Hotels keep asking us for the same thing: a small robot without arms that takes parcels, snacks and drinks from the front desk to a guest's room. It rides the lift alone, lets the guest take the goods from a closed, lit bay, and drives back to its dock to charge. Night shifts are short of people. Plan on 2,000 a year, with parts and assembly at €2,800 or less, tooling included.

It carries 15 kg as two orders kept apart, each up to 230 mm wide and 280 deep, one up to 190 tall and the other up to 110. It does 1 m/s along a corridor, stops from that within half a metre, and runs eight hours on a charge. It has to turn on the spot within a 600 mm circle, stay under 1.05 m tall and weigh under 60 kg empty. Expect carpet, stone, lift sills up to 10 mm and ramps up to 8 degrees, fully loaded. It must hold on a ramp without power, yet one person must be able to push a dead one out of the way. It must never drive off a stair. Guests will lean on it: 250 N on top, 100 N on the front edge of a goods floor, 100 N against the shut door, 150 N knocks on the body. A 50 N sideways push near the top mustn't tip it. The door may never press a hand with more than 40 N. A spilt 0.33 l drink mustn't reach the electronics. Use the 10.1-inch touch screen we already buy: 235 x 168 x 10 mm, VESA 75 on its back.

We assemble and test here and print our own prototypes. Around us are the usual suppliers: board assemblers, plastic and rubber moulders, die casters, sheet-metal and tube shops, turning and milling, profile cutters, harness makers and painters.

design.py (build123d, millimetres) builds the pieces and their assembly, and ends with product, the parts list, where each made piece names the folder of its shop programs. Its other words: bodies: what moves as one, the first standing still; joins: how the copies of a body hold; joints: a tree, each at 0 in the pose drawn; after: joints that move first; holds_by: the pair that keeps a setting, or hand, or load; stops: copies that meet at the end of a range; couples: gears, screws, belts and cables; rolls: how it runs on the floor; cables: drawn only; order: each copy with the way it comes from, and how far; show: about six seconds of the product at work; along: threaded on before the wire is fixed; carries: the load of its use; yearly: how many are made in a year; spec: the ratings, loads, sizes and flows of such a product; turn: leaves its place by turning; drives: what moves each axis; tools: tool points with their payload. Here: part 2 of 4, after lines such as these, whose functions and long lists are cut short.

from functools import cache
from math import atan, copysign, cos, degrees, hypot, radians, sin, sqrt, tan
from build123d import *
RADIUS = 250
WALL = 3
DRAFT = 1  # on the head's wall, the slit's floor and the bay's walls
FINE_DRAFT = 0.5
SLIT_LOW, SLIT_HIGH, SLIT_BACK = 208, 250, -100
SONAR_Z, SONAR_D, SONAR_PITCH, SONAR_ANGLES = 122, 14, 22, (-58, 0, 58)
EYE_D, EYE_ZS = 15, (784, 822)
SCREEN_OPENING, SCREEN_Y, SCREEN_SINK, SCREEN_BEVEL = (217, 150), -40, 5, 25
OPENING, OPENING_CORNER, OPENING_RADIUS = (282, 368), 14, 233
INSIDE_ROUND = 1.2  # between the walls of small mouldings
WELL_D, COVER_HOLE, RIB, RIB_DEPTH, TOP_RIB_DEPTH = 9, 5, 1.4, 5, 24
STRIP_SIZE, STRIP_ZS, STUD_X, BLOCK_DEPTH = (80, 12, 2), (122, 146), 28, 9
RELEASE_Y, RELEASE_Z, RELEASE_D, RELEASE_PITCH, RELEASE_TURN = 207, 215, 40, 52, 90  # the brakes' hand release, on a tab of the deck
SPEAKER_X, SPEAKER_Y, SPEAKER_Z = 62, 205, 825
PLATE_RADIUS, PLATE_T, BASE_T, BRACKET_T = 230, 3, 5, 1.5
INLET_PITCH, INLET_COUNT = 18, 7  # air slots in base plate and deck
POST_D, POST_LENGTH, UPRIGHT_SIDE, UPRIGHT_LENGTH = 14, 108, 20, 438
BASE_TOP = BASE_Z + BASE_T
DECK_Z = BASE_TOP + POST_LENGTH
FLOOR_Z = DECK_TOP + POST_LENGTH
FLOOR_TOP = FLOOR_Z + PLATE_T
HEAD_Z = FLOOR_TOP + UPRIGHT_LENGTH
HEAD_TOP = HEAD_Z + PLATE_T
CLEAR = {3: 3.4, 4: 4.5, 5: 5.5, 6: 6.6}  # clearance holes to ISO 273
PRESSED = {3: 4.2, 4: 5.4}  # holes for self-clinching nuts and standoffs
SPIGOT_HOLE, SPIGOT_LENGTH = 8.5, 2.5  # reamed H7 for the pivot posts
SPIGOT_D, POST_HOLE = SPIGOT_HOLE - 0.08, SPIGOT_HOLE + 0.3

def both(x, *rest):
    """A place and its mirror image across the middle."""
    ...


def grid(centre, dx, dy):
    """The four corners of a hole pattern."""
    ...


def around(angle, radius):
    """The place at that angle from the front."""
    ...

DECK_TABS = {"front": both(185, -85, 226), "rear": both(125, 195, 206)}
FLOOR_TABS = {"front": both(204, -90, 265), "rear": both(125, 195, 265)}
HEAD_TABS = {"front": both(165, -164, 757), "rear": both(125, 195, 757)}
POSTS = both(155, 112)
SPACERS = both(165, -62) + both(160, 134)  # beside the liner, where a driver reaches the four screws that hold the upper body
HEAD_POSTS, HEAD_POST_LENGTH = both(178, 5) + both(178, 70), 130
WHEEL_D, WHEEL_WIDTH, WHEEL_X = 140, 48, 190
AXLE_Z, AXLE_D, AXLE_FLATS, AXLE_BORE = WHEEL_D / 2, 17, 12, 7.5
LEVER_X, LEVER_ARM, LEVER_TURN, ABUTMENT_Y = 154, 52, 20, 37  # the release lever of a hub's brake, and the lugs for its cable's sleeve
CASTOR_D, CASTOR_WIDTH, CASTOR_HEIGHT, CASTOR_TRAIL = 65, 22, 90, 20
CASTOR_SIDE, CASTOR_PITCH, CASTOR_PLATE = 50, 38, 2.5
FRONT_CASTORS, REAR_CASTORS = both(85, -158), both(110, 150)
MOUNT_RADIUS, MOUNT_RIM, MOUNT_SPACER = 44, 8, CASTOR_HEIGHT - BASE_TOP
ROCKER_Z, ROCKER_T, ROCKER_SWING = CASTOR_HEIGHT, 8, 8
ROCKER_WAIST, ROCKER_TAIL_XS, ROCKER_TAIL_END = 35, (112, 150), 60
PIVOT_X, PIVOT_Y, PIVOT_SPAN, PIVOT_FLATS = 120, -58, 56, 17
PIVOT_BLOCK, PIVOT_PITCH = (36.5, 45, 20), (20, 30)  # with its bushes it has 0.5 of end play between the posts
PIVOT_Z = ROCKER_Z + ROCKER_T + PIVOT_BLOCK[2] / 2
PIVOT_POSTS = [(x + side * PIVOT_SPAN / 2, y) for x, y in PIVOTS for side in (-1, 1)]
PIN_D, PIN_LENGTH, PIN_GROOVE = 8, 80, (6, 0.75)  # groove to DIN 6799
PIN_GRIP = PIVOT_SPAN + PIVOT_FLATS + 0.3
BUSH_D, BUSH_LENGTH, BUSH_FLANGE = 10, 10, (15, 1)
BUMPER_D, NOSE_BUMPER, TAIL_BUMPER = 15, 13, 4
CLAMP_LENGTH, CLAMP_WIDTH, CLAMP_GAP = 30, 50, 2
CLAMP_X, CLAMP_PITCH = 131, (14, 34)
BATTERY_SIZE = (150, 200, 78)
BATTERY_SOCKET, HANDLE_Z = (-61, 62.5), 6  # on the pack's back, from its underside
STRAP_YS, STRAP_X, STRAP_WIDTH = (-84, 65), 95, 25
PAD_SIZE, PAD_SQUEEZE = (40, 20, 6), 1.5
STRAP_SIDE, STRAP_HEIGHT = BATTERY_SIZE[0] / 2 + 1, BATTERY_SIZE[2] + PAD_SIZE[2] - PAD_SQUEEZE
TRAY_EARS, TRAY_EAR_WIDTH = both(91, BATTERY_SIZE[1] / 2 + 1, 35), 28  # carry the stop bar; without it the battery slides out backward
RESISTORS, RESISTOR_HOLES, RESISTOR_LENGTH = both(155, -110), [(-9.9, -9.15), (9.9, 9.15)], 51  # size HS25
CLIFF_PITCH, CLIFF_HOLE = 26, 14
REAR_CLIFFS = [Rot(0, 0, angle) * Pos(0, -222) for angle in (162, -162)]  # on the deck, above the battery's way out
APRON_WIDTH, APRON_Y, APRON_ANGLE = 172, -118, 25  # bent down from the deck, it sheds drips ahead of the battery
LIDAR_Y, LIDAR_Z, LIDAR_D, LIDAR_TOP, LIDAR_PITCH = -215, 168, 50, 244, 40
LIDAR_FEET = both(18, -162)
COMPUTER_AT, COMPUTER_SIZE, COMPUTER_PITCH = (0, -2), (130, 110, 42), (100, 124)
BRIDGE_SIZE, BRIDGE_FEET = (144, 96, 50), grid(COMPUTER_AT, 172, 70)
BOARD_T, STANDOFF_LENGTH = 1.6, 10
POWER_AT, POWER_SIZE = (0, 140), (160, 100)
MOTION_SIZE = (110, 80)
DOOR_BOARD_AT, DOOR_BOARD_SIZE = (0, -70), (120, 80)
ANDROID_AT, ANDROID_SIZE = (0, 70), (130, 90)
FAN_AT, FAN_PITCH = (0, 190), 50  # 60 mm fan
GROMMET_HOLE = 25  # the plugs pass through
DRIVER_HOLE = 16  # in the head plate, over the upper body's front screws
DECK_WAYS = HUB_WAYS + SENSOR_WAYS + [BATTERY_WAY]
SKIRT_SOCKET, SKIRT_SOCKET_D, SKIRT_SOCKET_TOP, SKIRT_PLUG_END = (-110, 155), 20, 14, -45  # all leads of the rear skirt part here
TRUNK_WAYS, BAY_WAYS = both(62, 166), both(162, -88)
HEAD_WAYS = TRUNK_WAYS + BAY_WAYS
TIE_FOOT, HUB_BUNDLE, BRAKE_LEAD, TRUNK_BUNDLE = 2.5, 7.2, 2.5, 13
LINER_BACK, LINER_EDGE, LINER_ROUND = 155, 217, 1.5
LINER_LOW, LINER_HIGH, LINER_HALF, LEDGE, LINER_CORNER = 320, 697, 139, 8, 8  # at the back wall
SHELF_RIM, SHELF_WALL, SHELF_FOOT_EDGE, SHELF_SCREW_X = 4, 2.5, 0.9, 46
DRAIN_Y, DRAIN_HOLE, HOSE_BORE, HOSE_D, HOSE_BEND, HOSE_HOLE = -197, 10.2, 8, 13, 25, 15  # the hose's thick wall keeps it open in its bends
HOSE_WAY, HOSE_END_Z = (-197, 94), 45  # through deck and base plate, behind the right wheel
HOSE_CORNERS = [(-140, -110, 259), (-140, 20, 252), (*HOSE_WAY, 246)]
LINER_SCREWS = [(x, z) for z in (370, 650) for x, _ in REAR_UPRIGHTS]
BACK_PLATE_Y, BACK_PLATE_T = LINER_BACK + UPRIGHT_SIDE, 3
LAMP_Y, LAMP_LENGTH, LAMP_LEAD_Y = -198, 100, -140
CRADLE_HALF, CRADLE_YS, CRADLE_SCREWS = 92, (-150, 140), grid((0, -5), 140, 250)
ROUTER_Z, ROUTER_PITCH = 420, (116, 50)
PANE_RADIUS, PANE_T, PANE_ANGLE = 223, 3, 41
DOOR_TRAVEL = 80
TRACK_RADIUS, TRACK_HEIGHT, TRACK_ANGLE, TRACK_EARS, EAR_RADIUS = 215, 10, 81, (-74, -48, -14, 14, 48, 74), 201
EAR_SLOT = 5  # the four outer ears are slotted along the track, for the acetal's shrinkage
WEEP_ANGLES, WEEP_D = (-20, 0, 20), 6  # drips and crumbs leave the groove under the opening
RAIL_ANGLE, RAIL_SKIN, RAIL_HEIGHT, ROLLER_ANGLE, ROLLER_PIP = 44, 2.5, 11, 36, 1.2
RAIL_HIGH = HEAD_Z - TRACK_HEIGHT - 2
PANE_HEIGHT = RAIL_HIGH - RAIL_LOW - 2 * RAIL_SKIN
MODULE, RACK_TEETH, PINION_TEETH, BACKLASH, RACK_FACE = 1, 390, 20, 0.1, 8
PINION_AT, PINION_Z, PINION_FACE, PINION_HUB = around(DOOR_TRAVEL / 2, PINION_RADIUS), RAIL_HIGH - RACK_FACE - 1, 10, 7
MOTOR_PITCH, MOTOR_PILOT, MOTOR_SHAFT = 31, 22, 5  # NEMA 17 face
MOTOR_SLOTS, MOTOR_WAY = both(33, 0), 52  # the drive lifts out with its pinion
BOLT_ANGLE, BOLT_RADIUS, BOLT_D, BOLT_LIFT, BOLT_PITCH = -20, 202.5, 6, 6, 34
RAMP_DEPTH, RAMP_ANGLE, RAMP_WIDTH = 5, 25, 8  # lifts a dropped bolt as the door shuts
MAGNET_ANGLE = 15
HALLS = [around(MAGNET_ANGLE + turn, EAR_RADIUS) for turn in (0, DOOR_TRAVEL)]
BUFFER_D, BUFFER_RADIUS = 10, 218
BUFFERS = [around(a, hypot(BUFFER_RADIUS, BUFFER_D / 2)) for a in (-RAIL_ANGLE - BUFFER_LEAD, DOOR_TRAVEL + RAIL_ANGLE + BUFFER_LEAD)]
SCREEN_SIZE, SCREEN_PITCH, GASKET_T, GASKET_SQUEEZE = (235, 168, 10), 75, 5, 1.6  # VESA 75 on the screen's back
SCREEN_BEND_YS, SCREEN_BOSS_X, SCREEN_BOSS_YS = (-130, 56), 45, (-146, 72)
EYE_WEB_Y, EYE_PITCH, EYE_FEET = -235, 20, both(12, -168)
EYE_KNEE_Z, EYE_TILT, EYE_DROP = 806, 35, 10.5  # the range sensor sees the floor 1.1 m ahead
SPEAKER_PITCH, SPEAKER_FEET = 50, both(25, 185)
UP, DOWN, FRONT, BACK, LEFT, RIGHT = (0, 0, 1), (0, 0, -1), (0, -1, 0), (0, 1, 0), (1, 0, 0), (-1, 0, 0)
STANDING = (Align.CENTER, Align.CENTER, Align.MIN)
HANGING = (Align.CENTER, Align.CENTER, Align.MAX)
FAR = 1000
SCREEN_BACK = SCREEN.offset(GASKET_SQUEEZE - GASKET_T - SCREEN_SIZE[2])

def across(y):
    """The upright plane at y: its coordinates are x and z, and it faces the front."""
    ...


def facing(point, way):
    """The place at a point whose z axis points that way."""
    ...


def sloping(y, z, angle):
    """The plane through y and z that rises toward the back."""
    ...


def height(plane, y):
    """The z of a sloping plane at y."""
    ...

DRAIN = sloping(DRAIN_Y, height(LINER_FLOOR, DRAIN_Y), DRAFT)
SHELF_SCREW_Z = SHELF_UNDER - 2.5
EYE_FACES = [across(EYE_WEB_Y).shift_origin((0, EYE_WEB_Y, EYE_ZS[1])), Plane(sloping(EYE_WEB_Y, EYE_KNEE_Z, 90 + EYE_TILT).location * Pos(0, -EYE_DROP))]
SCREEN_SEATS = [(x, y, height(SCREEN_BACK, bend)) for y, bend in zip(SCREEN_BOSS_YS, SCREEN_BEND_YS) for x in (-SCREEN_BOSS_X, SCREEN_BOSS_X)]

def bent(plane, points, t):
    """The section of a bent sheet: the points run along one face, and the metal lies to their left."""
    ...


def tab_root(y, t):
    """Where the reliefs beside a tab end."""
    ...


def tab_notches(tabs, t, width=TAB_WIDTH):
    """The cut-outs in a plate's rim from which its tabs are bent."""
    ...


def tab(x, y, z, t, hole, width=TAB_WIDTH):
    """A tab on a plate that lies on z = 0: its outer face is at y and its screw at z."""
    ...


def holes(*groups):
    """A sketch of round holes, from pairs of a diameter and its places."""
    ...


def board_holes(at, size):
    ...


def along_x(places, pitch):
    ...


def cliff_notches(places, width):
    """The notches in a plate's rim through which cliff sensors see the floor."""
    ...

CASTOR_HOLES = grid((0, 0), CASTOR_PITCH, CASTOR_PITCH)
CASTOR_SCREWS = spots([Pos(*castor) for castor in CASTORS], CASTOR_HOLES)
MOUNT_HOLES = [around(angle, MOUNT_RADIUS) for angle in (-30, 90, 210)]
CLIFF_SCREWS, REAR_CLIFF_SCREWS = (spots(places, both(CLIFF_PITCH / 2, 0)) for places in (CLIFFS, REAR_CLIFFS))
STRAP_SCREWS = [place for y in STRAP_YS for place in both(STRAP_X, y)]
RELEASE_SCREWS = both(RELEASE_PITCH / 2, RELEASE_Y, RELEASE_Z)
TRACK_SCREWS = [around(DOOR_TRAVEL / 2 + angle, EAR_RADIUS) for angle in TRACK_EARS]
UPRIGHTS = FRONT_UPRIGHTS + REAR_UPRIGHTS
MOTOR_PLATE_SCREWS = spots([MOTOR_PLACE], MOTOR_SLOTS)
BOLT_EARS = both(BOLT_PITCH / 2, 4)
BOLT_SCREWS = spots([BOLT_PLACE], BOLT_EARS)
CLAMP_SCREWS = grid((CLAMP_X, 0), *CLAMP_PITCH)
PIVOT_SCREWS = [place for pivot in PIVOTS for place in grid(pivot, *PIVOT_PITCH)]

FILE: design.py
def make_deck():
    (screw_x, front, screw_z), _ = DECK_TABS["front"]
    root, inner, outer = tab_root(front, PLATE_T), APRON_WIDTH / 2 + 2 * PLATE_T, screw_x + 15
    release_width = RELEASE_PITCH + 14
    with BuildPart() as deck:
        with BuildSketch():
            Circle(PLATE_RADIUS)
            with Locations((0, root)):
                Rectangle(FAR, FAR, align=(Align.CENTER, Align.MAX), mode=Mode.SUBTRACT)
            for notches in (tab_notches(DECK_TABS["rear"], PLATE_T), tab_notches([(0, RELEASE_Y, RELEASE_Z)], PLATE_T, release_width),
                            cliff_notches(REAR_CLIFFS, CLIFF_HOLE)):
                add(notches, mode=Mode.SUBTRACT)
            add(holes((SPIGOT_HOLE, PIVOT_POSTS), (POST_HOLE, POSTS + SPACERS), (HOSE_HOLE, [HOSE_WAY]), (SKIRT_SOCKET_D + 0.3, [SKIRT_SOCKET]),
                      (3, grid(COMPUTER_AT, *COMPUTER_PITCH) + BRIDGE_FEET + REAR_CLIFF_SCREWS),
                      (PRESSED[3], board_holes(POWER_AT, POWER_SIZE)), (GROMMET_HOLE, DECK_WAYS)), mode=Mode.SUBTRACT)
            with Locations(POWER_AT):
                with GridLocations(INLET_PITCH, 0, INLET_COUNT, 1):
                    SlotOverall(60, 8, rotation=90, mode=Mode.SUBTRACT)  # air way under the power board
        extrude(amount=PLATE_T)
        apron = [(root, PLATE_T), (front, PLATE_T), (APRON_Y, PLATE_T + (APRON_Y - front) * tan(radians(APRON_ANGLE)))]
        extrude(bent(Plane.YZ, apron, PLATE_T), amount=APRON_WIDTH / 2, both=True)
        fillet(deck.edges().group_by(Axis.Y)[1], 4)
        for x, _ in both((inner + outer) / 2, front):
            add(tab(x, front, screw_z - DECK_Z, PLATE_T, 0, outer - inner))
        with Locations(*[facing((x, y, z - DECK_Z), FRONT) for x, y, z in DECK_TABS["front"]]):
            Hole(CLEAR[4] / 2, PLATE_T)
        for x, y, z in DECK_TABS["rear"]:
            add(tab(x, y, z - DECK_Z, PLATE_T, PRESSED[4]))
        add(tab(0, RELEASE_Y, RELEASE_Z - DECK_Z, PLATE_T, 0, release_width))
        with Locations(*[facing((x, y, z - DECK_Z), BACK) for x, y, z in RELEASE_SCREWS]):
            Hole(2, PLATE_T)
    return deck.part


def make_floor_plate():
    tabs = FLOOR_TABS["front"] + FLOOR_TABS["rear"]
    with BuildPart() as plate:
        with BuildSketch():
            Circle(PLATE_RADIUS)
            add(tab_notches(tabs, PLATE_T), mode=Mode.SUBTRACT)
            add(holes((POST_HOLE, SPACERS), (CLEAR[6], UPRIGHTS), (CLEAR[4], BUFFERS), (56, [FAN_AT]), (GROMMET_HOLE, TRUNK_WAYS),
                      (HOSE_HOLE, [(0, DRAIN_Y)]), (WEEP_D + 2, [around(angle, TRACK_RADIUS) for angle in WEEP_ANGLES]),
                      (3, TRACK_SCREWS + CRADLE_SCREWS + grid(FAN_AT, FAN_PITCH, FAN_PITCH))), mode=Mode.SUBTRACT)
        extrude(amount=PLATE_T)
        for x, y, z in tabs:
            add(tab(x, y, z - FLOOR_Z, PLATE_T, PRESSED[4] if y > 0 else COVER_HOLE))
    return plate.part


def make_head_plate():
    tabs = HEAD_TABS["front"] + HEAD_TABS["rear"]
    with BuildPart() as plate:
        with BuildSketch():
            Circle(PLATE_RADIUS)
            add(tab_notches(tabs, PLATE_T), mode=Mode.SUBTRACT)
            add(holes((CLEAR[6], UPRIGHTS), (CLEAR[4], HEAD_POSTS), (MOTOR_WAY, [PINION_AT]), (8, HALLS), (DRIVER_HOLE, SPACERS[:2]),
                      (3, TRACK_SCREWS + BOLT_SCREWS + MOTOR_PLATE_SCREWS + EYE_FEET + SPEAKER_FEET), (BOLT_D + 1, [around(BOLT_ANGLE, BOLT_RADIUS)]),
                      (PRESSED[3], board_holes(DOOR_BOARD_AT, DOOR_BOARD_SIZE) + board_holes(ANDROID_AT, ANDROID_SIZE)),
                      (GROMMET_HOLE, HEAD_WAYS)), mode=Mode.SUBTRACT)
        extrude(amount=PLATE_T)
        for x, y, z in tabs:
            add(tab(x, y, z - HEAD_Z, PLATE_T, PRESSED[4] if y > 0 else CLEAR[4]))
    return plate.part


def make_motor_plate():
    """Its slots set the pinion's depth in the rack."""
    with BuildPart() as plate:
        with BuildSketch():
            RectangleRounded(2 * MOTOR_SLOTS[0][0] + 12, 44, 5)
            add(holes((CLEAR[3], grid((0, 0), MOTOR_PITCH, MOTOR_PITCH)), (MOTOR_PILOT + 0.3, [(0, 0)])), mode=Mode.SUBTRACT)
            with Locations(*MOTOR_SLOTS):
                SlotCenterToCenter(2, CLEAR[3], rotation=90, mode=Mode.SUBTRACT)
        extrude(amount=PLATE_T)
    return plate.part


def make_rocker():
    """Lies about its pivot, with the castor under its nose and the hub's clamp under its tail. Turned over, it serves the right side."""
    (x, y), half = FRONT_CASTORS[0], CASTOR_SIDE / 2 + 1
    inner, outer, tail = PIVOT_X - ROCKER_WAIST / 2, PIVOT_X + ROCKER_WAIST / 2, -CLAMP_WIDTH / 2 - 3
    neck = PIVOT_Y - PIVOT_BLOCK[1] / 2 - 12
    with BuildPart() as rocker:
        with BuildSketch(Plane((-PIVOT_X, -PIVOT_Y, 0))) as plan:
            Polygon((x - half, y - half), (x + half, y - half), (x + half, y + 10), (outer, neck), (outer, tail - 12), (ROCKER_TAIL_XS[1], tail),
                    *[(edge, ROCKER_TAIL_END) for edge in ROCKER_TAIL_XS[::-1]], (ROCKER_TAIL_XS[0], tail + 12), (inner, tail), (inner, neck),
                    (x - half, y + half), align=None)
            fillet(plan.vertices(), 6)
            add(holes((5, CASTOR_SCREWS[:4] + PIVOT_SCREWS[:4] + CLAMP_SCREWS)), mode=Mode.SUBTRACT)
        extrude(amount=ROCKER_T)
    return rocker.part


def make_castor_mount():
    """Carries a rear castor on three spacers, beside the battery's way out."""
    (x, y), tip = MOUNT_HOLES[2], MOUNT_RADIUS + MOUNT_RIM
    side = [(x - MOUNT_RIM, y + MOUNT_RIM), (x + MOUNT_RIM, y + MOUNT_RIM), (tip, 12)]
    with BuildPart() as mount:
        with BuildSketch() as plan:
            Polygon(*[(u, -v) for u, v in side], *reversed(side), align=None)
            fillet(plan.vertices(), 7)
            add(holes((5, CASTOR_HOLES + MOUNT_HOLES)), mode=Mode.SUBTRACT)
        extrude(amount=BASE_T)
    return mount.part


def make_battery_tray():
    (ear_x, back, _), _ = TRAY_EARS
    front, root = -back - BRACKET_T, tab_root(back, BRACKET_T)
    with BuildPart() as tray:
        with BuildSketch():
            with Locations((0, root)):
                Rectangle(BATTERY_SIZE[0], root - tab_root(front, BRACKET_T), align=(Align.CENTER, Align.MAX))
                Rectangle(2 * ear_x + TRAY_EAR_WIDTH, root - STRAP_YS[1] + STRAP_WIDTH / 2, align=(Align.CENTER, Align.MAX))
            with Locations((0, STRAP_YS[0])):
                RectangleRounded(2 * STRAP_X + 20, STRAP_WIDTH, 4)
            add(holes((CLEAR[5], STRAP_SCREWS)), mode=Mode.SUBTRACT)
        extrude(amount=BRACKET_T)
        add(tab(0, front, 14, BRACKET_T, 0, BATTERY_SIZE[0]))
        for place in TRAY_EARS:
            add(tab(*place, BRACKET_T, PRESSED[4], TRAY_EAR_WIDTH))
    return tray.part


def make_battery_stop():
    with BuildPart() as bar:
        with BuildSketch():
            RectangleRounded(2 * TRAY_EARS[0][0] + 18, 16, 4)
            add(holes((CLEAR[4], both(TRAY_EARS[0][0], 0))), mode=Mode.SUBTRACT)
        extrude(amount=PLATE_T)
    return bar.part


def make_battery_strap():
    side, top, toe = STRAP_SIDE, STRAP_HEIGHT, STRAP_X + 10
    with BuildPart() as strap:
        section = bent(across(0), [(-toe, 0), (-side, 0), (-side, top), (side, top), (side, 0), (toe, 0)], BRACKET_T)
        extrude(section, amount=STRAP_WIDTH / 2, both=True)
        ends = strap.edges().filter_by(Axis.Z).group_by(Axis.X)
        fillet(ends[0] + ends[-1], 4)
        with Locations(*both(STRAP_X, 0)):
            Hole(CLEAR[5] / 2, FAR)
    return strap.part


def make_lidar_bracket():
    """Lies about the lidar's axis."""
    top, web, heel = LIDAR_Z - BASE_TOP - PLATE_T, 34, LIDAR_FEET[0][1] - LIDAR_Y + 10
    with BuildPart() as bracket:
        extrude(bent(Plane.YZ, [(-25, top), (web, top), (web, 0), (heel, 0)], PLATE_T), amount=28, both=True)
        ends = bracket.edges().filter_by(Axis.Z).group_by(Axis.Y)
        fillet(ends[0] + ends[-1], 4)
        with Locations(*grid((0, 0), LIDAR_PITCH, LIDAR_PITCH)):
            Hole(CLEAR[3] / 2, FAR)
        with Locations(*[(x, y - LIDAR_Y) for x, y in LIDAR_FEET]):
            Hole(CLEAR[5] / 2, FAR)
    return bracket.part


def make_bridge():
    """Carries the motion board over the computer."""
    side, top, toe = BRIDGE_SIZE[0] / 2, BRIDGE_SIZE[2], BRIDGE_FEET[-1][0] + 8
    with BuildPart() as bridge:
        section = bent(across(0), [(-toe, 0), (-side, 0), (-side, top), (side, top), (side, 0), (toe, 0)], BRACKET_T)
        extrude(section, amount=BRIDGE_SIZE[1] / 2, both=True)
        ends = bridge.edges().filter_by(Axis.Z).group_by(Axis.X)
        fillet(ends[0] + ends[-1], 4)
        with BuildSketch():
            add(holes((CLEAR[3], [(x, y - COMPUTER_AT[1]) for x, y in BRIDGE_FEET]), (PRESSED[3], board_holes((0, 0), MOTION_SIZE))))
            RectangleRounded(80, 50, 8)
        extrude(amount=FAR, mode=Mode.SUBTRACT)
    return bridge.part


def make_cradle():
    """Its sloping edges carry the liner's floor."""
    front, back = CRADLE_YS
    with BuildPart() as cradle:
        section = bent(across(front), [(-CRADLE_HALF, 60), (-CRADLE_HALF, 0), (CRADLE_HALF, 0), (CRADLE_HALF, 60)], BRACKET_T)
        extrude(section, amount=back - front, dir=BACK)
        split(bisect_by=sloping(LINER_BACK, LINER_LOW - FLOOR_TOP, DRAFT), keep=Keep.BOTTOM)
        with BuildSketch():
            add(holes((CLEAR[3], CRADLE_SCREWS)))
            with Locations((0, (front + back) / 2)):
                RectangleRounded(110, 220, 15)
        extrude(amount=BRACKET_T, mode=Mode.SUBTRACT)
    return cradle.part


def make_back_plate():
    """Braces the rear uprights and carries the radio; x and y here are the robot's x and z."""
    (x, low), (_, high) = LINER_SCREWS[0], LINER_SCREWS[-1]
    with BuildPart() as plate:
        with BuildSketch():
            with Locations((0, (low + high) / 2)):
                RectangleRounded(2 * x + UPRIGHT_SIDE, high - low + 24, 5)
            with Locations((0, high - 90)):
                RectangleRounded(140, 130, 15, mode=Mode.SUBTRACT)
            add(holes((PRESSED[4], LINER_SCREWS), (3, grid((0, ROUTER_Z), *ROUTER_PITCH))), mode=Mode.SUBTRACT)
            add(holes((9, both(SHELF_SCREW_X, SHELF_SCREW_Z))), mode=Mode.SUBTRACT)  # for the driver
        extrude(amount=BACK_PLATE_T)
    return plate.part


def make_eye_bracket():
    """Holds the camera level, and below its knee the range sensor, tilted toward the floor."""
    knee = EYE_KNEE_Z - HEAD_TOP
    with BuildPart() as bracket:
        points = [(EYE_WEB_Y, EYE_ZS[1] - HEAD_TOP + 12), (EYE_WEB_Y, knee), (EYE_WEB_Y + knee * tan(radians(EYE_TILT)), 0), (EYE_FEET[0][1] + 8, 0)]
        extrude(bent(Plane.YZ, points, BRACKET_T), amount=20, both=True)
        fillet(bracket.edges().filter_by(Axis.Y).group_by(Axis.Z)[-1] + bracket.edges().filter_by(Axis.Z).group_by(Axis.Y)[-1], 4)
        with Locations(*EYE_FEET):
            Hole(CLEAR[3] / 2, 2 * BRACKET_T)
        for face in EYE_FACES:
            with BuildSketch(Plane(Pos(0, 0, -HEAD_TOP) * face.location)):
                add(holes((CLEAR[3], both(EYE_PITCH / 2, 0)), (9, [(0, 0)])))
            extrude(amount=-BRACKET_T, mode=Mode.SUBTRACT)
    return bracket.part


SPEAKERS = both(SPEAKER_X, SPEAKER_Z)


def make_speaker_bracket():
    with BuildPart() as bracket:
        points = [(SPEAKER_FEET[0][1] - 5, 0), (SPEAKER_Y, 0), (SPEAKER_Y, SPEAKER_Z - HEAD_TOP + 25)]
        extrude(bent(Plane.YZ, points, BRACKET_T), amount=SPEAKER_X + SPEAKER_PITCH / 2 + 7, both=True)
        fillet(bracket.edges().filter_by(Axis.Y).group_by(Axis.Z)[-1] + bracket.edges().filter_by(Axis.Z).group_by(Axis.Y)[0], 4)
        with Locations(*SPEAKER_FEET):
            Hole(CLEAR[3] / 2, FAR)
        with BuildSketch(across(SPEAKER_Y)):
            centres = [(x, z - HEAD_TOP) for x, z in SPEAKERS]
            add(holes((38, centres), (PRESSED[3], along_x(centres, SPEAKER_PITCH))))
        extrude(amount=BRACKET_T, mode=Mode.SUBTRACT)
    return bracket.part


def make_screen_bracket():
    (front, back), (low, high) = SCREEN_BEND_YS, (height(SCREEN_BACK, y) for y in SCREEN_BEND_YS)
    with BuildPart() as bracket:
        points = [(SCREEN_BOSS_YS[1] + 8, high), (back, high), (front, low), (SCREEN_BOSS_YS[0] - 8, low)]
        extrude(bent(Plane.YZ, points, BRACKET_T), amount=SCREEN_BOSS_X + 10, both=True)
        ends = bracket.edges().filter_by(Axis.Z).group_by(Axis.Y)
        fillet(ends[0] + ends[-1], 4)
        with Locations(*SCREEN_SEATS):
            Hole(CLEAR[4] / 2, 5)
        with BuildSketch(SCREEN_BACK):
            add(holes((CLEAR[4], grid((0, 0), SCREEN_PITCH, SCREEN_PITCH))))
            RectangleRounded(50, 110, 8)
        extrude(amount=-BRACKET_T, mode=Mode.SUBTRACT)
    return bracket.part


GASKET_OUTSIDE, GASKET_INSIDE = ((SCREEN_OPENING[0] + more, SCREEN_OPENING[1] + more, corner) for more, corner in ((13, 9), (1, 3)))


def make_screen_gasket():
    with BuildPart() as gasket:
        with BuildSketch():
            RectangleRounded(*GASKET_OUTSIDE)
            RectangleRounded(*GASKET_INSIDE, mode=Mode.SUBTRACT)
        extrude(amount=GASKET_T)
    return gasket.part


def make_charge_strip():
    with BuildPart() as strip:
        with BuildSketch():
            SlotOverall(*STRIP_SIZE[:2])
            add(holes((3, both(STUD_X, 0))), mode=Mode.SUBTRACT)  # for M3 self-clinching studs
        extrude(amount=STRIP_SIZE[2])
    return strip.part


# ---------------------------------------------------------------- Turned, extruded and small moulded pieces

THREAD_DEPTH, SHOULDER_EDGE, SPIGOT_EDGE, BORE_EDGE = 22, 0.5, 0.4, 0.5
HEX_TURNED, HEX_EDGE = 20, 2  # the chamfer that takes the corners off a hexagon's ends


def pillar(d, edge):
    """A rod between two plates; each end has a spigot that finds its hole, and is tapped M6."""
    with BuildPart() as rod:
        with BuildSketch(Plane.XZ):
            bore = [(0, THREAD_DEPTH + 4.5), (2.5, THREAD_DEPTH + 3), (2.5, THREAD_DEPTH), (3, THREAD_DEPTH), (3, 0.3), (3.3, 0)]
            spigot = [(r, z - SPIGOT_LENGTH) for r, z in (*bore, (SPIGOT_D / 2 - SPIGOT_EDGE, 0), (SPIGOT_D / 2, SPIGOT_EDGE))]
            end = [*spigot, (SPIGOT_D / 2, 0), (d / 2 - edge, 0), (d / 2, edge)]
            Polygon(*end, *[(r, POST_LENGTH - z) for r, z in reversed(end)], align=None)
        revolve(axis=Axis.Z)
    return rod.part


def make_post():
    return pillar(POST_D, SHOULDER_EDGE)


def make_pivot_post():
    """Two of them carry a rocker's pin, and their flats take the bushes' end thrust."""
    with BuildPart() as post:
        with BuildSketch(Plane.XY.offset(-SPIGOT_LENGTH)):
            RegularPolygon(PIVOT_FLATS / 2, 6, major_radius=False)
        extrude(amount=POST_LENGTH + 2 * SPIGOT_LENGTH)
        add(pillar(HEX_TURNED, HEX_EDGE), mode=Mode.INTERSECT)
        with Locations(*[facing((0, way[1] * PIVOT_FLATS / 2, PIVOT_Z - BASE_TOP), way) for way in (FRONT, BACK)]):
            CounterSinkHole(PIN_D / 2, PIN_D / 2 + BORE_EDGE, PIVOT_FLATS / 2, 90)  # reamed H7 for the h9 pin
    return post.part


def make_pivot_block():
    """Lies about the middle of its bore."""
    with BuildPart() as block:
        Box(*PIVOT_BLOCK)
        with Locations(*[facing((way[0] * PIVOT_BLOCK[0] / 2, 0, 0), way) for way in (LEFT, RIGHT)]):
            CounterSinkHole(BUSH_D / 2, BUSH_D / 2 + BORE_EDGE, PIVOT_BLOCK[0] / 2, 90)  # reamed H7 for the pressed bushes
        with Locations(*grid((0, 0), *PIVOT_PITCH)):
            Hole(CLEAR[5] / 2, FAR)
    return block.part


SLOT_SIDE = [(9.2, -10), (10, -9.2), (10, -3), (8.2, -3), (8.2, -5.5), (6.7, -5.5), (4.2, -3), (4.2, 3), (6.7, 5.5), (8.2, 5.5), (8.2, 3), (10, 3)]
UPRIGHT_SECTION = [point for x, y, u, v in ((1, 0, 0, 1), (0, -1, 1, 0), (-1, 0, 0, -1), (0, 1, -1, 0))
                   for point in [(x * a + y * b, u * a + v * b) for a, b in SLOT_SIDE]]


def upright(cross_holes):
    """20 x 20 slotted profile, its screw port tapped M6 at both ends."""
    with BuildPart() as bar:
        with BuildSketch():
            Polygon(*UPRIGHT_SECTION, align=None)
            Circle(2.5, mode=Mode.SUBTRACT)
        extrude(amount=UPRIGHT_LENGTH)
        with Locations((0, 0, 0), (0, 0, UPRIGHT_LENGTH - THREAD_DEPTH)):
            Cylinder(3, THREAD_DEPTH, align=STANDING, mode=Mode.SUBTRACT)
        for z in cross_holes:
            with Locations(facing((0, 0, z), BACK)):
                Hole(CLEAR[4] / 2, UPRIGHT_SIDE)
    return bar.part


def make_front_upright():
    return upright([])


def make_rear_upright():
    return upright([z - FLOOR_TOP for _, z in LINER_SCREWS[::2]])


BLOCK_HEIGHT = ROCKER_Z - AXLE_Z - CLAMP_GAP / 2


def clamp_section():
    """Either jaw of the axle clamp: y across the shaft, z from the jaw's back."""
    half, seat, high = CLAMP_WIDTH / 2, AXLE_D / 2 + 0.2, BLOCK_HEIGHT
    floor = high - (AXLE_FLATS - CLAMP_GAP) / 2
    side = [(half - 1, 0), (half, 1), (half, high - 1), (half - 1, high), (seat + 0.6, high), (seat, high - 0.6), (seat, floor)]
    return side + [(-y, z) for y, z in reversed(side)]


def make_axle_block():
    with BuildPart() as jaw:
        with BuildSketch(Plane.YZ):
            Polygon(*clamp_section(), align=None)
        extrude(amount=CLAMP_LENGTH / 2, both=True)
        with Locations(*grid((0, 0), *CLAMP_PITCH)):
            Hole(CLEAR[5] / 2, FAR)
    return jaw.part


STRIP_PITCH = STRIP_ZS[1] - STRIP_ZS[0]


def contact_block_form(inset):
    with BuildPart() as form:
        with BuildSketch():
            RectangleRounded(STRIP_SIZE[0] + 14 - 2 * inset, STRIP_PITCH + 26 - 2 * inset, 10 - inset)
        extrude(amount=BLOCK_DEPTH - inset, taper=3)
        fillet(form.faces().sort_by(Axis.Z)[-1].edges(), INSIDE_ROUND if inset else 2)
    return form.part


def make_contact_block():
    studs = grid((0, 0), 2 * STUD_X, STRIP_PITCH)
    with BuildPart() as block:
        add(contact_block_form(0))
        add(contact_block_form(2.2), mode=Mode.SUBTRACT)
        with BuildSketch():
            add(holes((6.6, studs)))
        extrude(amount=BLOCK_DEPTH - 1, taper=-DRAFT)
        with BuildSketch(Plane.XY.offset(BLOCK_DEPTH)):
            add(holes((CLEAR[3], studs)))
        extrude(amount=-BLOCK_DEPTH, taper=-DRAFT, mode=Mode.SUBTRACT)
    return block.part


# ---------------------------------------------------------------- Door


def sector(inner, outer, half_angle):
    """A piece of a ring, centred on the front."""
    with BuildSketch() as sketch:
        with BuildLine():
            ThreePointArc(*[around(a, outer) for a in (-half_angle, 0, half_angle)])
            ThreePointArc(*[around(a, inner) for a in (-half_angle, 0, half_angle)])
            for a in (-half_angle, half_angle):
                Line(around(a, inner), around(a, outer))
        make_face()
    return sketch.sketch


def radial(angle):
    """The upright plane at that angle: its coordinates are radius and z."""
    return Plane((0, 0, 0), x_dir=(*around(angle, 1), 0), z_dir=(*around(angle - 90, 1), 0))


def make_pane():
    with BuildPart() as pane:
        extrude(sector(PANE_RADIUS, PANE_RADIUS + PANE_T, PANE_ANGLE), amount=PANE_HEIGHT, dir=UP)
    return pane.part


ROLLERS = [around(a, TRACK_RADIUS) for a in (-ROLLER_ANGLE, ROLLER_ANGLE)]
RAIL_OUTER = PANE_RADIUS + PANE_T + 2.4
RACK_RADIUS = MODULE * RACK_TEETH / 2

def rail(inner):
    """A door rail, with the face that runs on the track at z = 0."""
    with BuildPart() as part:
        with BuildSketch(radial(-RAIL_ANGLE)):
            Polygon((inner, 0), (RAIL_OUTER, 0), (RAIL_OUTER - 0.1, RAIL_SKIN), (inner + 0.1, RAIL_SKIN), align=None)
        revolve(axis=Axis.Z, revolution_arc=2 * RAIL_ANGLE)
        for foot, head, mode in ((2.2, 2, Mode.ADD), (0.25, 0.4, Mode.SUBTRACT)):  # the channel in which the pane is bonded
            for z, margin in ((RAIL_SKIN, foot), (RAIL_HEIGHT, head)):
                with BuildSketch(Plane.XY.offset(z)):
                    add(sector(PANE_RADIUS - margin, PANE_RADIUS + PANE_T + margin, PANE_ANGLE + degrees(margin / PANE_RADIUS)))
            loft(ruled=True, mode=mode)
        with Locations(*ROLLERS):
            Cylinder(2.6, ROLLER_PIP, align=HANGING)  # bears on the inner ring of a 623 bearing
            Hole(1.55, FAR)
    return part.part


def make_lower_rail():
    return rail(TRACK_RADIUS - 9)


def magnet_seat():
    with BuildPart() as seat:
        with Locations(around(-MAGNET_ANGLE, EAR_RADIUS + 1)):
            Cylinder(3.05, 1, align=STANDING)
    return seat.part


RAMP_RUN = RAMP_DEPTH / tan(radians(RAMP_ANGLE))


def on_rail_end(*points):
    """A prism on the bolt's path at the rack rail's leading end; the points are the distance from that end, and z."""
    with BuildPart() as prism:
        with BuildSketch(Plane(Rot(0, 0, RAIL_ANGLE) * across(-BOLT_RADIUS).location)):
            Polygon(*points, align=None)
        extrude(amount=RAMP_WIDTH / 2, both=True)
    return prism.part


def make_rack_rail():
    pitch = 360 / RACK_TEETH
    count = int((RAIL_ANGLE - 0.5) / pitch)
    tip, root = RACK_RADIUS - MODULE, RACK_RADIUS + 1.25 * MODULE

    def half_gap(radius):
        return pitch / 4 * RACK_RADIUS / radius + degrees((BACKLASH / 2 + (RACK_RADIUS - radius) * tan(radians(20))) / radius)

    with BuildPart() as gap:
        with BuildSketch():
            Polygon(*[around(side * half_gap(r), r) for side, r in ((-1, tip - 0.2), (-1, root), (1, root), (1, tip - 0.2))], align=None)
        extrude(amount=RACK_FACE, taper=-FINE_DRAFT)
    with BuildPart() as part:
        add(rail(root + 1))
        extrude(sector(tip, root + 2, RAIL_ANGLE - 0.1), amount=RACK_FACE, dir=UP, taper=FINE_DRAFT)
        with Locations(*[Rot(0, 0, RACK_PHASE + k * pitch) for k in range(-count, count)]):
            add(gap.part, mode=Mode.SUBTRACT)
        add(on_rail_end((-1, 0), (0, 0), (RAMP_RUN, RAMP_DEPTH), (RAMP_RUN, RAMP_DEPTH + RAIL_SKIN), (0, RAIL_SKIN), (-1, RAIL_SKIN)))
        with Locations(around(-BOLT_ANGLE, BOLT_RADIUS)):
            Hole(BOLT_D / 2 + 1, FAR)
        add(magnet_seat(), mode=Mode.SUBTRACT)
    return part.part


RACK_PHASE = -DOOR_TRAVEL / 2 % (360 / RACK_TEETH)  # a gap faces the pinion when the door is shut
GROOVE = 10.4  # for a 623 bearing, 10 across


def make_track():
    lean = TRACK_HEIGHT * tan(radians(FINE_DRAFT))
    wall = [(GROOVE / 2 + 2.4, 0), (GROOVE / 2 + 2.4 - lean, TRACK_HEIGHT), (GROOVE / 2 + 0.5, TRACK_HEIGHT),
            (GROOVE / 2 + lean, TRACK_HEIGHT - 0.5), (GROOVE / 2, 2)]
    with BuildPart() as track:
        with BuildSketch(radial(-TRACK_ANGLE)) as section:
            Polygon(*[(TRACK_RADIUS + r, z) for r, z in wall], *[(TRACK_RADIUS - r, z) for r, z in reversed(wall)], align=None)
            fillet(section.vertices().group_by(Axis.Y)[1], INSIDE_ROUND)
        revolve(axis=Axis.Z, revolution_arc=2 * TRACK_ANGLE)
        with BuildSketch():
            for angle in TRACK_EARS:
                with Locations(around(angle, EAR_RADIUS + 4)):
                    RectangleRounded(11, 17, 4, rotation=angle)
            Circle(TRACK_RADIUS - GROOVE / 2 - 1, mode=Mode.INTERSECT)
        extrude(amount=3)
        with Locations(*[around(angle, EAR_RADIUS) for angle in TRACK_EARS[2:-2]]):
            Hole(CLEAR[3] / 2, FAR)
        with BuildSketch():
            for angle in TRACK_EARS[:2] + TRACK_EARS[-2:]:
                with Locations(around(angle, EAR_RADIUS)):
                    SlotOverall(EAR_SLOT, CLEAR[3], rotation=angle)
        extrude(amount=TRACK_HEIGHT, mode=Mode.SUBTRACT)
        with Locations(*[around(angle - DOOR_TRAVEL / 2, TRACK_RADIUS) for angle in WEEP_ANGLES]):
            Hole(WEEP_D / 2, FAR)
    return track.part


PINION_HUB_D = 14
SET_SCREW_Z = PINION_FACE + PINION_HUB / 2


def make_pinion():
    pitch = MODULE * PINION_TEETH / 2
    base, tip, root = pitch * cos(radians(20)), pitch + MODULE, pitch - 1.25 * MODULE

    def half_tooth(radius):
        roll = sqrt(max(radius / base, 1) ** 2 - 1)
        return 90 / PINION_TEETH - degrees(BACKLASH / 2 / pitch) + degrees(tan(radians(20))) - 20 - degrees(roll - atan(roll))

    def flank(side, radii):
        return [(r * cos(radians(half_tooth(r))), side * r * sin(radians(half_tooth(r)))) for r in radii]

    radii = [base + (tip - base) * k / 3 for k in range(4)]
    with BuildSketch() as tooth:
        with BuildLine():
            for side in (-1, 1):
                Spline(*flank(side, radii))
            Line(*flank(-1, [tip]), *flank(1, [tip]))
            Polyline(*flank(-1, [base, root - 0.5]), *flank(1, [root - 0.5, base]))
        make_face()
    with BuildPart() as pinion:
        with BuildSketch():
            Circle(root)
            with PolarLocations(0, PINION_TEETH):
                add(tooth.sketch)
        extrude(amount=PINION_FACE)
        Cylinder(PINION_HUB_D / 2, PINION_FACE + PINION_HUB, align=STANDING)
        Hole(MOTOR_SHAFT / 2, FAR)  # reamed H7 for the motor's h6 shaft; a set screw bears on its flat
        ends = pinion.edges().filter_by(GeomType.CIRCLE).group_by(Axis.Z)
        chamfer(ends[-1] + ends[0].filter_by(lambda edge: edge.radius < 3), 0.3)
        with Locations(facing((0, 0, SET_SCREW_Z), RIGHT)):
            Cylinder(1.5, PINION_HUB_D, align=STANDING, mode=Mode.SUBTRACT)
    return pinion.part


# ---------------------------------------------------------------- Circuit boards

# The sockets on each board, from its middle.
POWER_SOCKETS = {
    "battery": (-60, -32), "right hub": (36, -32), "left hub": (58, -32), "jack": (-62, 41), "strips": (-50, 41), "switch": (-38, 41),
    "release": (-27, 41), "trunk": (-7, 41), "radio": (13, 41), "fan": (24, 41), "lidar": (35, 41), "computer": (52, 41), "motion": (73, 2),
}
MOTION_SOCKETS = {
    "sonar 1": (-36, -32), "cliff 3": (-21, -32), "sonar 2": (-6, -32), "cliff 1": (9, -32), "cliff 2": (22, -32), "sonar 3": (37, -32),
    "right hub": (-36, 32), "computer": (-19, 32), "power": (8, 32), "left hub": (36, 32), "skirt": (-49, 9), "cliff 5": (-49, -12), "cliff 4": (49, -12),
    "cliff 7": (-34, -18), "cliff 6": (34, -18),
}
DOOR_SOCKETS = {
    "lamp 1": (-44, -32), "lamp 2": (-33, -32), "bolt": (-22, -32), "hall 1": (2, -32), "hall 2": (16, -32), "motor": (40, -32), "encoder": (54, -10),
    "beam 2": (-44, 32), "beam 4": (-31, 32), "android": (-15, 32), "trunk": (8, 32), "beam 3": (30, 32), "beam 1": (43, 32), "stop": (-54, -2),
}
ANDROID_SOCKETS = {
    "camera": (-40, -38), "door board": (-20, -38), "screen": (0, -38), "range": (40, -38),
    "computer": (-40, 38), "speaker 2": (-20, 38), "speaker 1": (20, 38),
}


def board(size):
    with BuildPart() as pcb:
        with BuildSketch():
            RectangleRounded(*size, 3)
            add(holes((3.2, board_holes((0, 0), size))), mode=Mode.SUBTRACT)
        extrude(amount=BOARD_T)
    return pcb.part


def make_power_board():
    return board(POWER_SIZE)


def make_motion_board():
    return board(MOTION_SIZE)


def make_door_board():
    return board(DOOR_BOARD_SIZE)


# ---------------------------------------------------------------- Bought units


def turned(*profile):
    """A round body about z, from its (radius, z) outline."""
    with BuildPart() as part:
        with BuildSketch(Plane.XZ):
            Polygon(*profile, align=None)
        revolve(axis=Axis.Z)
    return part.part


def tube(bore, outside, length):
    return turned((bore / 2, 0), (outside / 2, 0), (outside / 2, length), (bore / 2, length))


def tapped(d, places, z0, z1):
    """The tapped holes of a bought unit, along its z."""
    return [{"male": False, "d": d, "pitch": {3: 0.5, 4: 0.7}[d], "from": [x, y, z0], "to": [x, y, z1]} for x, y in places]


# The hub's z is its axle, pointing outward from the middle of the tyre.
HUB_D, HUB_STACK, HUB_BEARING_ZS = 112, 26, (-22, 10)
AXLE_END, AXLE_SHOULDER = CLAMP_X - CLAMP_LENGTH / 2 - 2 - WHEEL_X, CLAMP_X + CLAMP_LENGTH / 2 - WHEEL_X
LEVER_T, LEVER_Z, CAM_TOP = 3, LEVER_X - WHEEL_X, -WHEEL_WIDTH / 2 - 1


def make_hub_stator():
    with BuildPart() as stator:
        add(turned((0, AXLE_END), (8, AXLE_END), (AXLE_D / 2, AXLE_END + 0.5), (AXLE_D / 2, -12), (11, -12), (11, -11), (24, -11), (25, -16), (43, -16), (43, 15),
                   (25, 15), (24, 9), (11, 9), (11, 10), (AXLE_D / 2, 10), (AXLE_D / 2, 20), (0, 20)))
        with BuildSketch(Plane.XY.offset(-HUB_STACK / 2)):
            with PolarLocations(44.5, 27):
                Rectangle(6, 8)  # pole shoes
        extrude(amount=HUB_STACK)
        low, high = LEVER_Z - LEVER_T / 2 - 0.05, LEVER_Z + LEVER_T / 2 + 0.05
        add(turned((0, low - 1.4), (11, low - 1.4), (11, low), (8, low), (8, high), (22, high), (22, CAM_TOP), (0, CAM_TOP)))  # case of the brake's release cam
        with BuildSketch(Plane.XY.offset(CAM_TOP)):
            Polygon((-10, -18), (-10, 18), *[(-LEVER_ARM + x, y * ABUTMENT_Y) for x, y in ((6, 1), (-6, 1), (-6, -1), (6, -1))], align=None)
        extrude(amount=-LEVER_T)
        with Locations(*[(-LEVER_ARM, side * (ABUTMENT_Y - LEVER_T / 2), CAM_TOP) for side in (-1, 1)]):  # a lug for either side of the robot
            Box(12, LEVER_T, CAM_TOP - low + 1.4, align=HANGING)
        with Locations(facing((-LEVER_ARM, 0, LEVER_Z), BACK)):
            Hole(1, FAR)
        with Locations((0, 0, AXLE_END)):
            Cylinder(AXLE_BORE / 2, -AXLE_END - 6, align=STANDING, mode=Mode.SUBTRACT)
        with Locations(*[(x, 0, AXLE_END) for x in (-AXLE_FLATS / 2 - 5, AXLE_FLATS / 2 + 5)]):
            Box(10, 20, AXLE_SHOULDER - AXLE_END, align=STANDING, mode=Mode.SUBTRACT)
    return stator.part


def make_hub_lever():
    """Turned either way, it lifts the brake's armature on a ball ramp; the brake's springs bring it back."""
    with BuildPart() as lever:
        with BuildSketch(Plane.XY.offset(LEVER_Z)):
            Circle(15)
            with Locations((-LEVER_ARM / 2, 0)):
                SlotCenterToCenter(LEVER_ARM, 10)
            Circle(AXLE_D / 2 + 0.03, mode=Mode.SUBTRACT)
        extrude(amount=LEVER_T / 2, both=True)
    return lever.part


def make_hub_rotor():
    half, rim = WHEEL_WIDTH / 2, HUB_D / 2
    with BuildPart() as rotor:
        add(turned((9, -half), (22, -half), (24, 2 - half), (rim - 6, 2 - half), (rim - 5, -half), (rim, -half), (rim, half), (rim - 5, half), (rim - 6, half - 2),
                   (24, half - 2), (22, half), (0, half), (0, 21), (15, 21), (15, 20), (17.5, 20), (17.5, 10), (21, 10), (23, 18), (51, 18), (51, -18),
                   (23, -18), (21, -12), (17.5, -12), (17.5, -22), (15, -22), (15, -22.6), (9, -22.6)))
        with BuildSketch(Plane.XY.offset(-HUB_STACK / 2)):
            with PolarLocations(49.7, 30):
                Rectangle(3, 8.5)  # magnets
        extrude(amount=HUB_STACK)
    return rotor.part


def make_hub_bearing():
    return tube(AXLE_D, 35, 10)  # 6003-2RS


def make_tyre():
    with BuildPart() as tyre:
        add(tube(HUB_D, WHEEL_D, WHEEL_WIDTH).moved(Pos(0, 0, -WHEEL_WIDTH / 2)))
        fillet(tyre.edges().filter_by(GeomType.CIRCLE).group_by(SortBy.RADIUS)[-1], 8)
        with Locations(*[(0, 0, z) for z in (-9, 7)]):
            add(tube(WHEEL_D - 4, WHEEL_D + 4, 2), mode=Mode.SUBTRACT)
    return tyre.part


# A castor's origin is on top of its plate, on its swivel axis.
CASTOR_AXLE = (0, CASTOR_TRAIL, CASTOR_D / 2 - CASTOR_HEIGHT)


def make_castor_plate():
    with BuildPart() as plate:
        with BuildSketch():
            RectangleRounded(CASTOR_SIDE, CASTOR_SIDE, 5)
            add(holes((CLEAR[5], CASTOR_HOLES)), mode=Mode.SUBTRACT)
        extrude(amount=-CASTOR_PLATE)
        add(turned((0, 0), (15, 0), (15, -6), (14, -7), (4, -7), (4, -10.1), (7, -10.1), (7, -12), (0, -12)))
    return plate.part


def make_castor_fork():
    _, y, z = CASTOR_AXLE
    with BuildPart() as fork:
        with BuildSketch(Plane.YZ):
            Polygon((-14, -7), (18, -7), (y + 7, z), (y - 5, z - 4), (-14, -16), align=None)
            with Locations((y, z)):
                Circle(7)
        extrude(amount=CASTOR_WIDTH / 2 + 3, both=True)
        with Locations((0, 0, -10)):
            Box(CASTOR_WIDTH + 1, 100, 100, align=HANGING, mode=Mode.SUBTRACT)
        Hole(4.05, 12)
        with Locations(CASTOR_AXLE):
            Cylinder(3, CASTOR_WIDTH + 6, rotation=(0, 90, 0))
    return fork.part


def make_castor_wheel():
    with BuildPart() as wheel:
        Cylinder(CASTOR_D / 2, CASTOR_WIDTH, rotation=(0, 90, 0))
        fillet(wheel.edges().filter_by(GeomType.CIRCLE), 4)
        Cylinder(3.03, CASTOR_WIDTH, rotation=(0, 90, 0), mode=Mode.SUBTRACT)
    return wheel.part


def make_bush():
    """Its origin is under the flange. It is 0.04 tight in the block."""
    bore, outside, (flange, thick) = PIN_D / 2, BUSH_D / 2 + 0.02, BUSH_FLANGE
    return turned((bore, thick - BUSH_LENGTH), (outside - 0.4, thick - BUSH_LENGTH), (outside, thick + 0.8 - BUSH_LENGTH), (outside, 0),
                  (flange / 2, 0), (flange / 2, thick), (bore, thick))


def make_pivot_pin():
    """Its origin is under the head."""
    r, (groove, wide) = PIN_D / 2 - 0.02, PIN_GROOVE
    return turned((0, -3), (6, -3), (6, 0), (r, 0), (r, PIN_GRIP), (groove / 2, PIN_GRIP), (groove / 2, PIN_GRIP + wide), (r, PIN_GRIP + wide),
                  (r, PIN_LENGTH - 1), (r - 1, PIN_LENGTH), (0, PIN_LENGTH))


def make_pin_clip():
    with BuildPart() as clip:
        with BuildSketch():
            Circle(6)
            Circle(PIN_GROOVE[0] / 2, mode=Mode.SUBTRACT)
            Rectangle(10, 5.3, align=(Align.MIN, Align.CENTER), mode=Mode.SUBTRACT)
        extrude(amount=0.7)
    return clip.part


BUMPER_STUD = 10


def bumper(high):
    return turned((0, -BUMPER_STUD), (1.6, -BUMPER_STUD), (2, 0.4 - BUMPER_STUD), (2, 0), (BUMPER_D / 2, 0), (BUMPER_D / 2, high), (0, high))


RELEASE_LENGTH, DRUM_RADIUS, DRUM_GROOVES = 21, 11.5, (7, 14)


def release_drum(play):
    r, (low, high) = DRUM_RADIUS - 0.75 + play, DRUM_GROOVES
    return turned((0, low - 3 - play), (r, low - 3 - play), (r, high + 3 + play), (4 + play, high + 3 + play), (4 + play, RELEASE_LENGTH + 4), (0, RELEASE_LENGTH + 4))


def make_release():
    """Its drum draws both brake cables by 18 mm and has a detent at each end of a quarter turn; a contact opens as it leaves the first."""
    with BuildPart() as case:
        with BuildSketch():
            SlotOverall(RELEASE_PITCH + 10, 12)
            add(holes((CLEAR[4], both(RELEASE_PITCH / 2, 0))), mode=Mode.SUBTRACT)
        extrude(amount=2)
        Cylinder(RELEASE_D / 2, RELEASE_LENGTH, align=STANDING)
        with Locations(*[facing((-DRUM_RADIUS, -RELEASE_D / 2, z), FRONT) for z in DRUM_GROOVES]):
            Cylinder(3.2, 6, align=HANGING)
            Hole(1, RELEASE_D / 2 + 1)
        add(release_drum(0.05), mode=Mode.SUBTRACT)
    return case.part


def make_release_knob():
    """A cup with a bar across it, flush with the skirt."""
    r, foot, face = RELEASE_D / 2, RELEASE_LENGTH + 3, RADIUS - 1 - RELEASE_Y
    with BuildPart() as knob:
        add(release_drum(0))
        add(turned((0, foot), (r, foot), (r, face - 0.8), (r - 0.8, face), (r - 2, face), (r - 2, foot + 2), (0, foot + 2)))
        with Locations((0, 0, face)):
            Box(6, RELEASE_D - 3, face - foot - 1, align=HANGING)
    return knob.part


BATTERY_THREAD, BATTERY_NOSE, BATTERY_LEAD = 20, 12, (14, 23)  # the lead leaves its plug so far to the side and behind the pack


def make_battery():
    back = BATTERY_SIZE[1] / 2
    with BuildPart() as battery:
        Box(*BATTERY_SIZE, align=STANDING)
        fillet(battery.edges(), 4)
        with BuildSketch(Plane((0, back, HANDLE_Z))):  # pull handle
            RectangleRounded(100, 64, 20)
            RectangleRounded(96, 60, 18, mode=Mode.SUBTRACT)
        extrude(amount=18)
        with Locations(facing((BATTERY_SOCKET[0], back - 1, BATTERY_SOCKET[1]), BACK)):
            Cylinder(BATTERY_THREAD / 2, BATTERY_NOSE + 1, align=STANDING)
    return battery.part


def make_battery_plug():
    """Its origin is on the pack's back."""
    r, (side, behind_pack) = BATTERY_THREAD / 2, BATTERY_LEAD
    with BuildPart() as plug_body:
        add(turned((0, BATTERY_NOSE), (r, BATTERY_NOSE), (r, 4), (r + 2, 4), (r + 2, 16), (r, 16), (r, behind_pack + 7), (r - 2, behind_pack + 9), (0, behind_pack + 9)))
        with Locations(facing((0, 0, behind_pack), LEFT)):
            Cylinder(6, side, align=STANDING)
    return plug_body.part


def make_battery_pad():
    with BuildPart() as pad:
        Box(*PAD_SIZE, align=HANGING)
    return pad.part


def cable_tie(bundle):
    """A tie drawn tight round a bundle that runs along y, on its self-adhesive foot."""
    with BuildPart() as tie:
        Box(19, 19, TIE_FOOT - 0.5, align=STANDING)
        with BuildSketch(across(0)):
            with Locations((0, TIE_FOOT + bundle / 2)):
                Circle(bundle / 2 + 1)
                Circle(bundle / 2, mode=Mode.SUBTRACT)
        extrude(amount=1.8, both=True)
    return tie.part


RESISTOR_AXIS = 7


def make_resistor():
    with BuildPart() as resistor:
        Box(14, 27, 14.6, align=STANDING)
        with Locations((-4, 0, 14.6), (0, 0, 14.6), (4, 0, 14.6)):
            Box(1.5, FAR, 3, mode=Mode.SUBTRACT)
        with Locations((0, 0, RESISTOR_AXIS)):
            Box(3, RESISTOR_LENGTH, 1.5)  # solder tags
        with Locations(*RESISTOR_HOLES):
            Box(8.2, 8.7, 2, align=STANDING)
            Hole(1.6, FAR)
    return resistor.part


def make_cliff_sensor():
    with BuildPart() as sensor:
        with BuildSketch():
            SlotOverall(CLIFF_PITCH + 8, 12)
            add(holes((CLEAR[3], both(CLIFF_PITCH / 2, 0))), mode=Mode.SUBTRACT)
        extrude(amount=2)
        Box(18, 16, 12, align=STANDING)
        Cylinder(6, 3, align=HANGING)
    return sensor.part


LIDAR_BODY = 34


def make_lidar():
    with BuildPart() as lidar:
        Box(LIDAR_D, LIDAR_D, LIDAR_BODY, align=STANDING)
        fillet(lidar.edges().filter_by(Axis.Z), 3)
        top, floor = LIDAR_TOP - LIDAR_Z, SLIT_LOW - LIDAR_Z
        add(turned((0, 1), (LIDAR_D / 2 - 0.2, 1), (LIDAR_D / 2 - 0.2, floor + 6), (23, floor + 8), (20.5, top - 2), (19, top), (0, top)))
        with Locations(*grid((0, 0), LIDAR_PITCH, LIDAR_PITCH)):
            Hole(1.5, 7)
    return lidar.part


SONAR_FACE, SONAR_BACK = sqrt((RADIUS - WALL) ** 2 - 22**2), 10


def make_sonar():
    with BuildPart() as sonar:
        Box(44, 20, 5.5, align=HANGING)
        Box(10, 5, SONAR_BACK, align=HANGING)  # socket
        with Locations(*both(SONAR_PITCH / 2, 0)):
            Cylinder(SONAR_D / 2, 3.2, align=STANDING)
    return sonar.part


def make_computer():
    with BuildPart() as computer:
        Box(*COMPUTER_SIZE, align=STANDING)
        fillet(computer.edges().filter_by(Axis.Z), 4)
        with Locations((0, 0, COMPUTER_SIZE[2])):
            with GridLocations(8, 0, 14, 1):
                Box(5, FAR, 8, align=HANGING, mode=Mode.SUBTRACT)
        with BuildSketch():
            RectangleRounded(COMPUTER_PITCH[0] + 14, COMPUTER_PITCH[1] + 10, 4)
            add(holes((CLEAR[3], grid((0, 0), *COMPUTER_PITCH))), mode=Mode.SUBTRACT)
        extrude(amount=2)
    return computer.part


def make_android_board():
    with BuildPart() as android:
        add(board(ANDROID_SIZE))
        with Locations((0, 0, BOARD_T)):
            Box(36, 36, 12, align=STANDING)
            with Locations((0, 0, 12)):
                with GridLocations(5, 0, 7, 1):
                    Box(3, 36, 8, align=HANGING, mode=Mode.SUBTRACT)
            with Locations(*ANDROID_SOCKETS.values()):
                Box(14, 10, 8, align=STANDING)
    return android.part


def make_router():
    with BuildPart() as router:
        Box(100, 70, 24, align=STANDING)
        fillet(router.edges().filter_by(Axis.Z), 3)
        with BuildSketch():
            RectangleRounded(ROUTER_PITCH[0] + 10, ROUTER_PITCH[1] + 10, 3)
            add(holes((CLEAR[3], grid((0, 0), *ROUTER_PITCH))), mode=Mode.SUBTRACT)
        extrude(amount=1.5)
        with Locations(*[facing((x, 35, 14), BACK) for x in ANTENNA_XS]):
            Hole(3, 6)
    return router.part


ANTENNA_XS = (-32, 0, 32)


def make_antenna():
    return turned((0, -5), (3, -5), (3, 0), (5, 0), (5, 22), (4, 24), (3.2, 108), (2, 110), (0, 110))


def make_fan():
    with BuildPart() as fan:
        with BuildSketch():
            RectangleRounded(FAN_PITCH + 10, FAN_PITCH + 10, 4)
            add(holes((3.6, grid((0, 0), FAN_PITCH, FAN_PITCH)), (56, [(0, 0)])), mode=Mode.SUBTRACT)
        extrude(amount=15)
        Cylinder(12, 14, align=STANDING)
        for turn in (0, 90):
            Box(58, 3, 2, rotation=(0, 0, turn), align=STANDING)
        with Locations((0, 0, 8)):
            with PolarLocations(18.5, 7):
                Box(15, 12, 1, rotation=(35, 0, 0))
    return fan.part


def make_grommet():
    bore, hole, lip = (GROMMET_HOLE / 2 + more for more in (-2, 0, 1))
    return turned((bore, -1.5), (lip, -1.5), (lip, 0), (hole, 0), (hole, PLATE_T), (lip, PLATE_T), (lip, PLATE_T + 1.5), (bore, PLATE_T + 1.5))


MOTOR_SIDE, MOTOR_LENGTH, ENCODER_D, ENCODER_LENGTH = 42, 40, 36, 16


def make_door_motor():
    with BuildPart() as motor:
        Box(MOTOR_SIDE, MOTOR_SIDE, MOTOR_LENGTH, align=STANDING)
        chamfer(motor.edges().filter_by(Axis.Z), 4)
        Cylinder(ENCODER_D / 2, MOTOR_LENGTH + ENCODER_LENGTH, align=STANDING)
        Cylinder(MOTOR_PILOT / 2, 2, align=HANGING)
        with Locations(*grid((0, 0), MOTOR_PITCH, MOTOR_PITCH)):
            Hole(1.5, 5)
        Hole(MOTOR_SHAFT / 2 + 0.02, 36)
        with Locations((0, 0, 8)):
            Cylinder(11.3, 22, align=STANDING, mode=Mode.SUBTRACT)
    return motor.part


def make_door_motor_shaft():
    r = MOTOR_SHAFT / 2
    with BuildPart() as shaft:
        add(turned((0, -24), (r - 0.4, -24), (r, -23.6), (r, 8.05), (11, 8.05), (11, 29.95), (r, 29.95), (r, 35), (0, 35)))
        with Locations((-r - 0.5, 0, -3.5)):
            Box(2, 10, 30, align=HANGING, mode=Mode.SUBTRACT)
    return shaft.part


def make_solenoid():
    with BuildPart() as solenoid:
        with BuildSketch():
            with Locations((0, 2)):
                RectangleRounded(BOLT_PITCH + 8, 16, 4)
            add(holes((CLEAR[3], BOLT_EARS)), mode=Mode.SUBTRACT)
        extrude(amount=3)
        Cylinder(10, 34, align=STANDING)
        Hole(BOLT_D / 2 + 0.05, FAR)
        with Locations((0, 0, 10)):
            Cylinder(5.2, 10 + BOLT_LIFT, align=STANDING, mode=Mode.SUBTRACT)
    return solenoid.part


def make_plunger():
    """With the head cap off, its knob frees the door by hand."""
    r, tip = BOLT_D / 2, RAIL_HIGH - RAIL_SKIN - 1.5 - HEAD_TOP
    return turned((0, tip), (r - 1, tip), (r, tip + 1), (r, 10), (5, 10), (5, 20), (r, 20), (r, 40), (6, 40), (6, 44), (0, 44))


HALL_TIP = RAIL_HIGH + 4 - HEAD_TOP


def make_hall_sensor():
    return turned((0, HALL_TIP), (3.5, HALL_TIP), (4, HALL_TIP + 0.5), (4, 16), (3, 16), (3, 20), (0, 20))


def make_buffer():
    return turned((0, 6), (2, 6), (2, 0), (BUFFER_D / 2, 0), (BUFFER_D / 2, 14), (BUFFER_D / 2 - 1, 15), (0, 15))


def make_beam_sensor():
    return turned((0, -WALL - 1), (5, -WALL - 1), (5.5, -WALL - 0.5), (5.5, -WALL), (4, -WALL), (4, 8), (0, 8))


def make_lamp():
    with BuildPart() as lamp:
        Box(LAMP_LENGTH, 10, 1, align=HANGING)
        with GridLocations(8, 0, 12, 1):
            Box(5, 5, 2.5, align=HANGING)
    return lamp.part


NIPPLE_TAIL = 20


def make_drain_nipple():
    """Its flange is bonded under the liner's floor, and its neck ends flush with the floor's top. Its tail stretches the hose by 5%."""
    bore, neck, tail, barb = 3, DRAIN_HOLE / 2 - 0.1, HOSE_BORE / 2 + 0.2, 6 - NIPPLE_TAIL
    return turned((bore, -NIPPLE_TAIL), (tail - 0.5, -NIPPLE_TAIL), (tail + 0.3, barb), (tail, barb), (tail, -2), (10, -2), (10, 0), (neck, 0), (neck, WALL), (bore, WALL))


def make_drain_hose():
    """It falls all the way: over the slit's ceiling, behind the lidar's scan, and out under the base plate."""
    with BuildLine() as way:
        FilletPolyline(*[DRAIN.from_local_coords((0, 0, z)) for z in (-4, -50)], *HOSE_CORNERS, (*HOSE_WAY, HOSE_END_Z), radius=HOSE_BEND)
    with BuildPart() as hose:
        with BuildSketch(DRAIN.offset(-4)):
            Circle(HOSE_D / 2)
            Circle(HOSE_BORE / 2, mode=Mode.SUBTRACT)
        sweep(path=way.wire())
    return hose.part


def make_brush():
    with BuildPart() as brush:
        Box(4, OPENING[1] - 2 * OPENING_CORNER, 8, align=STANDING)
    return brush.part
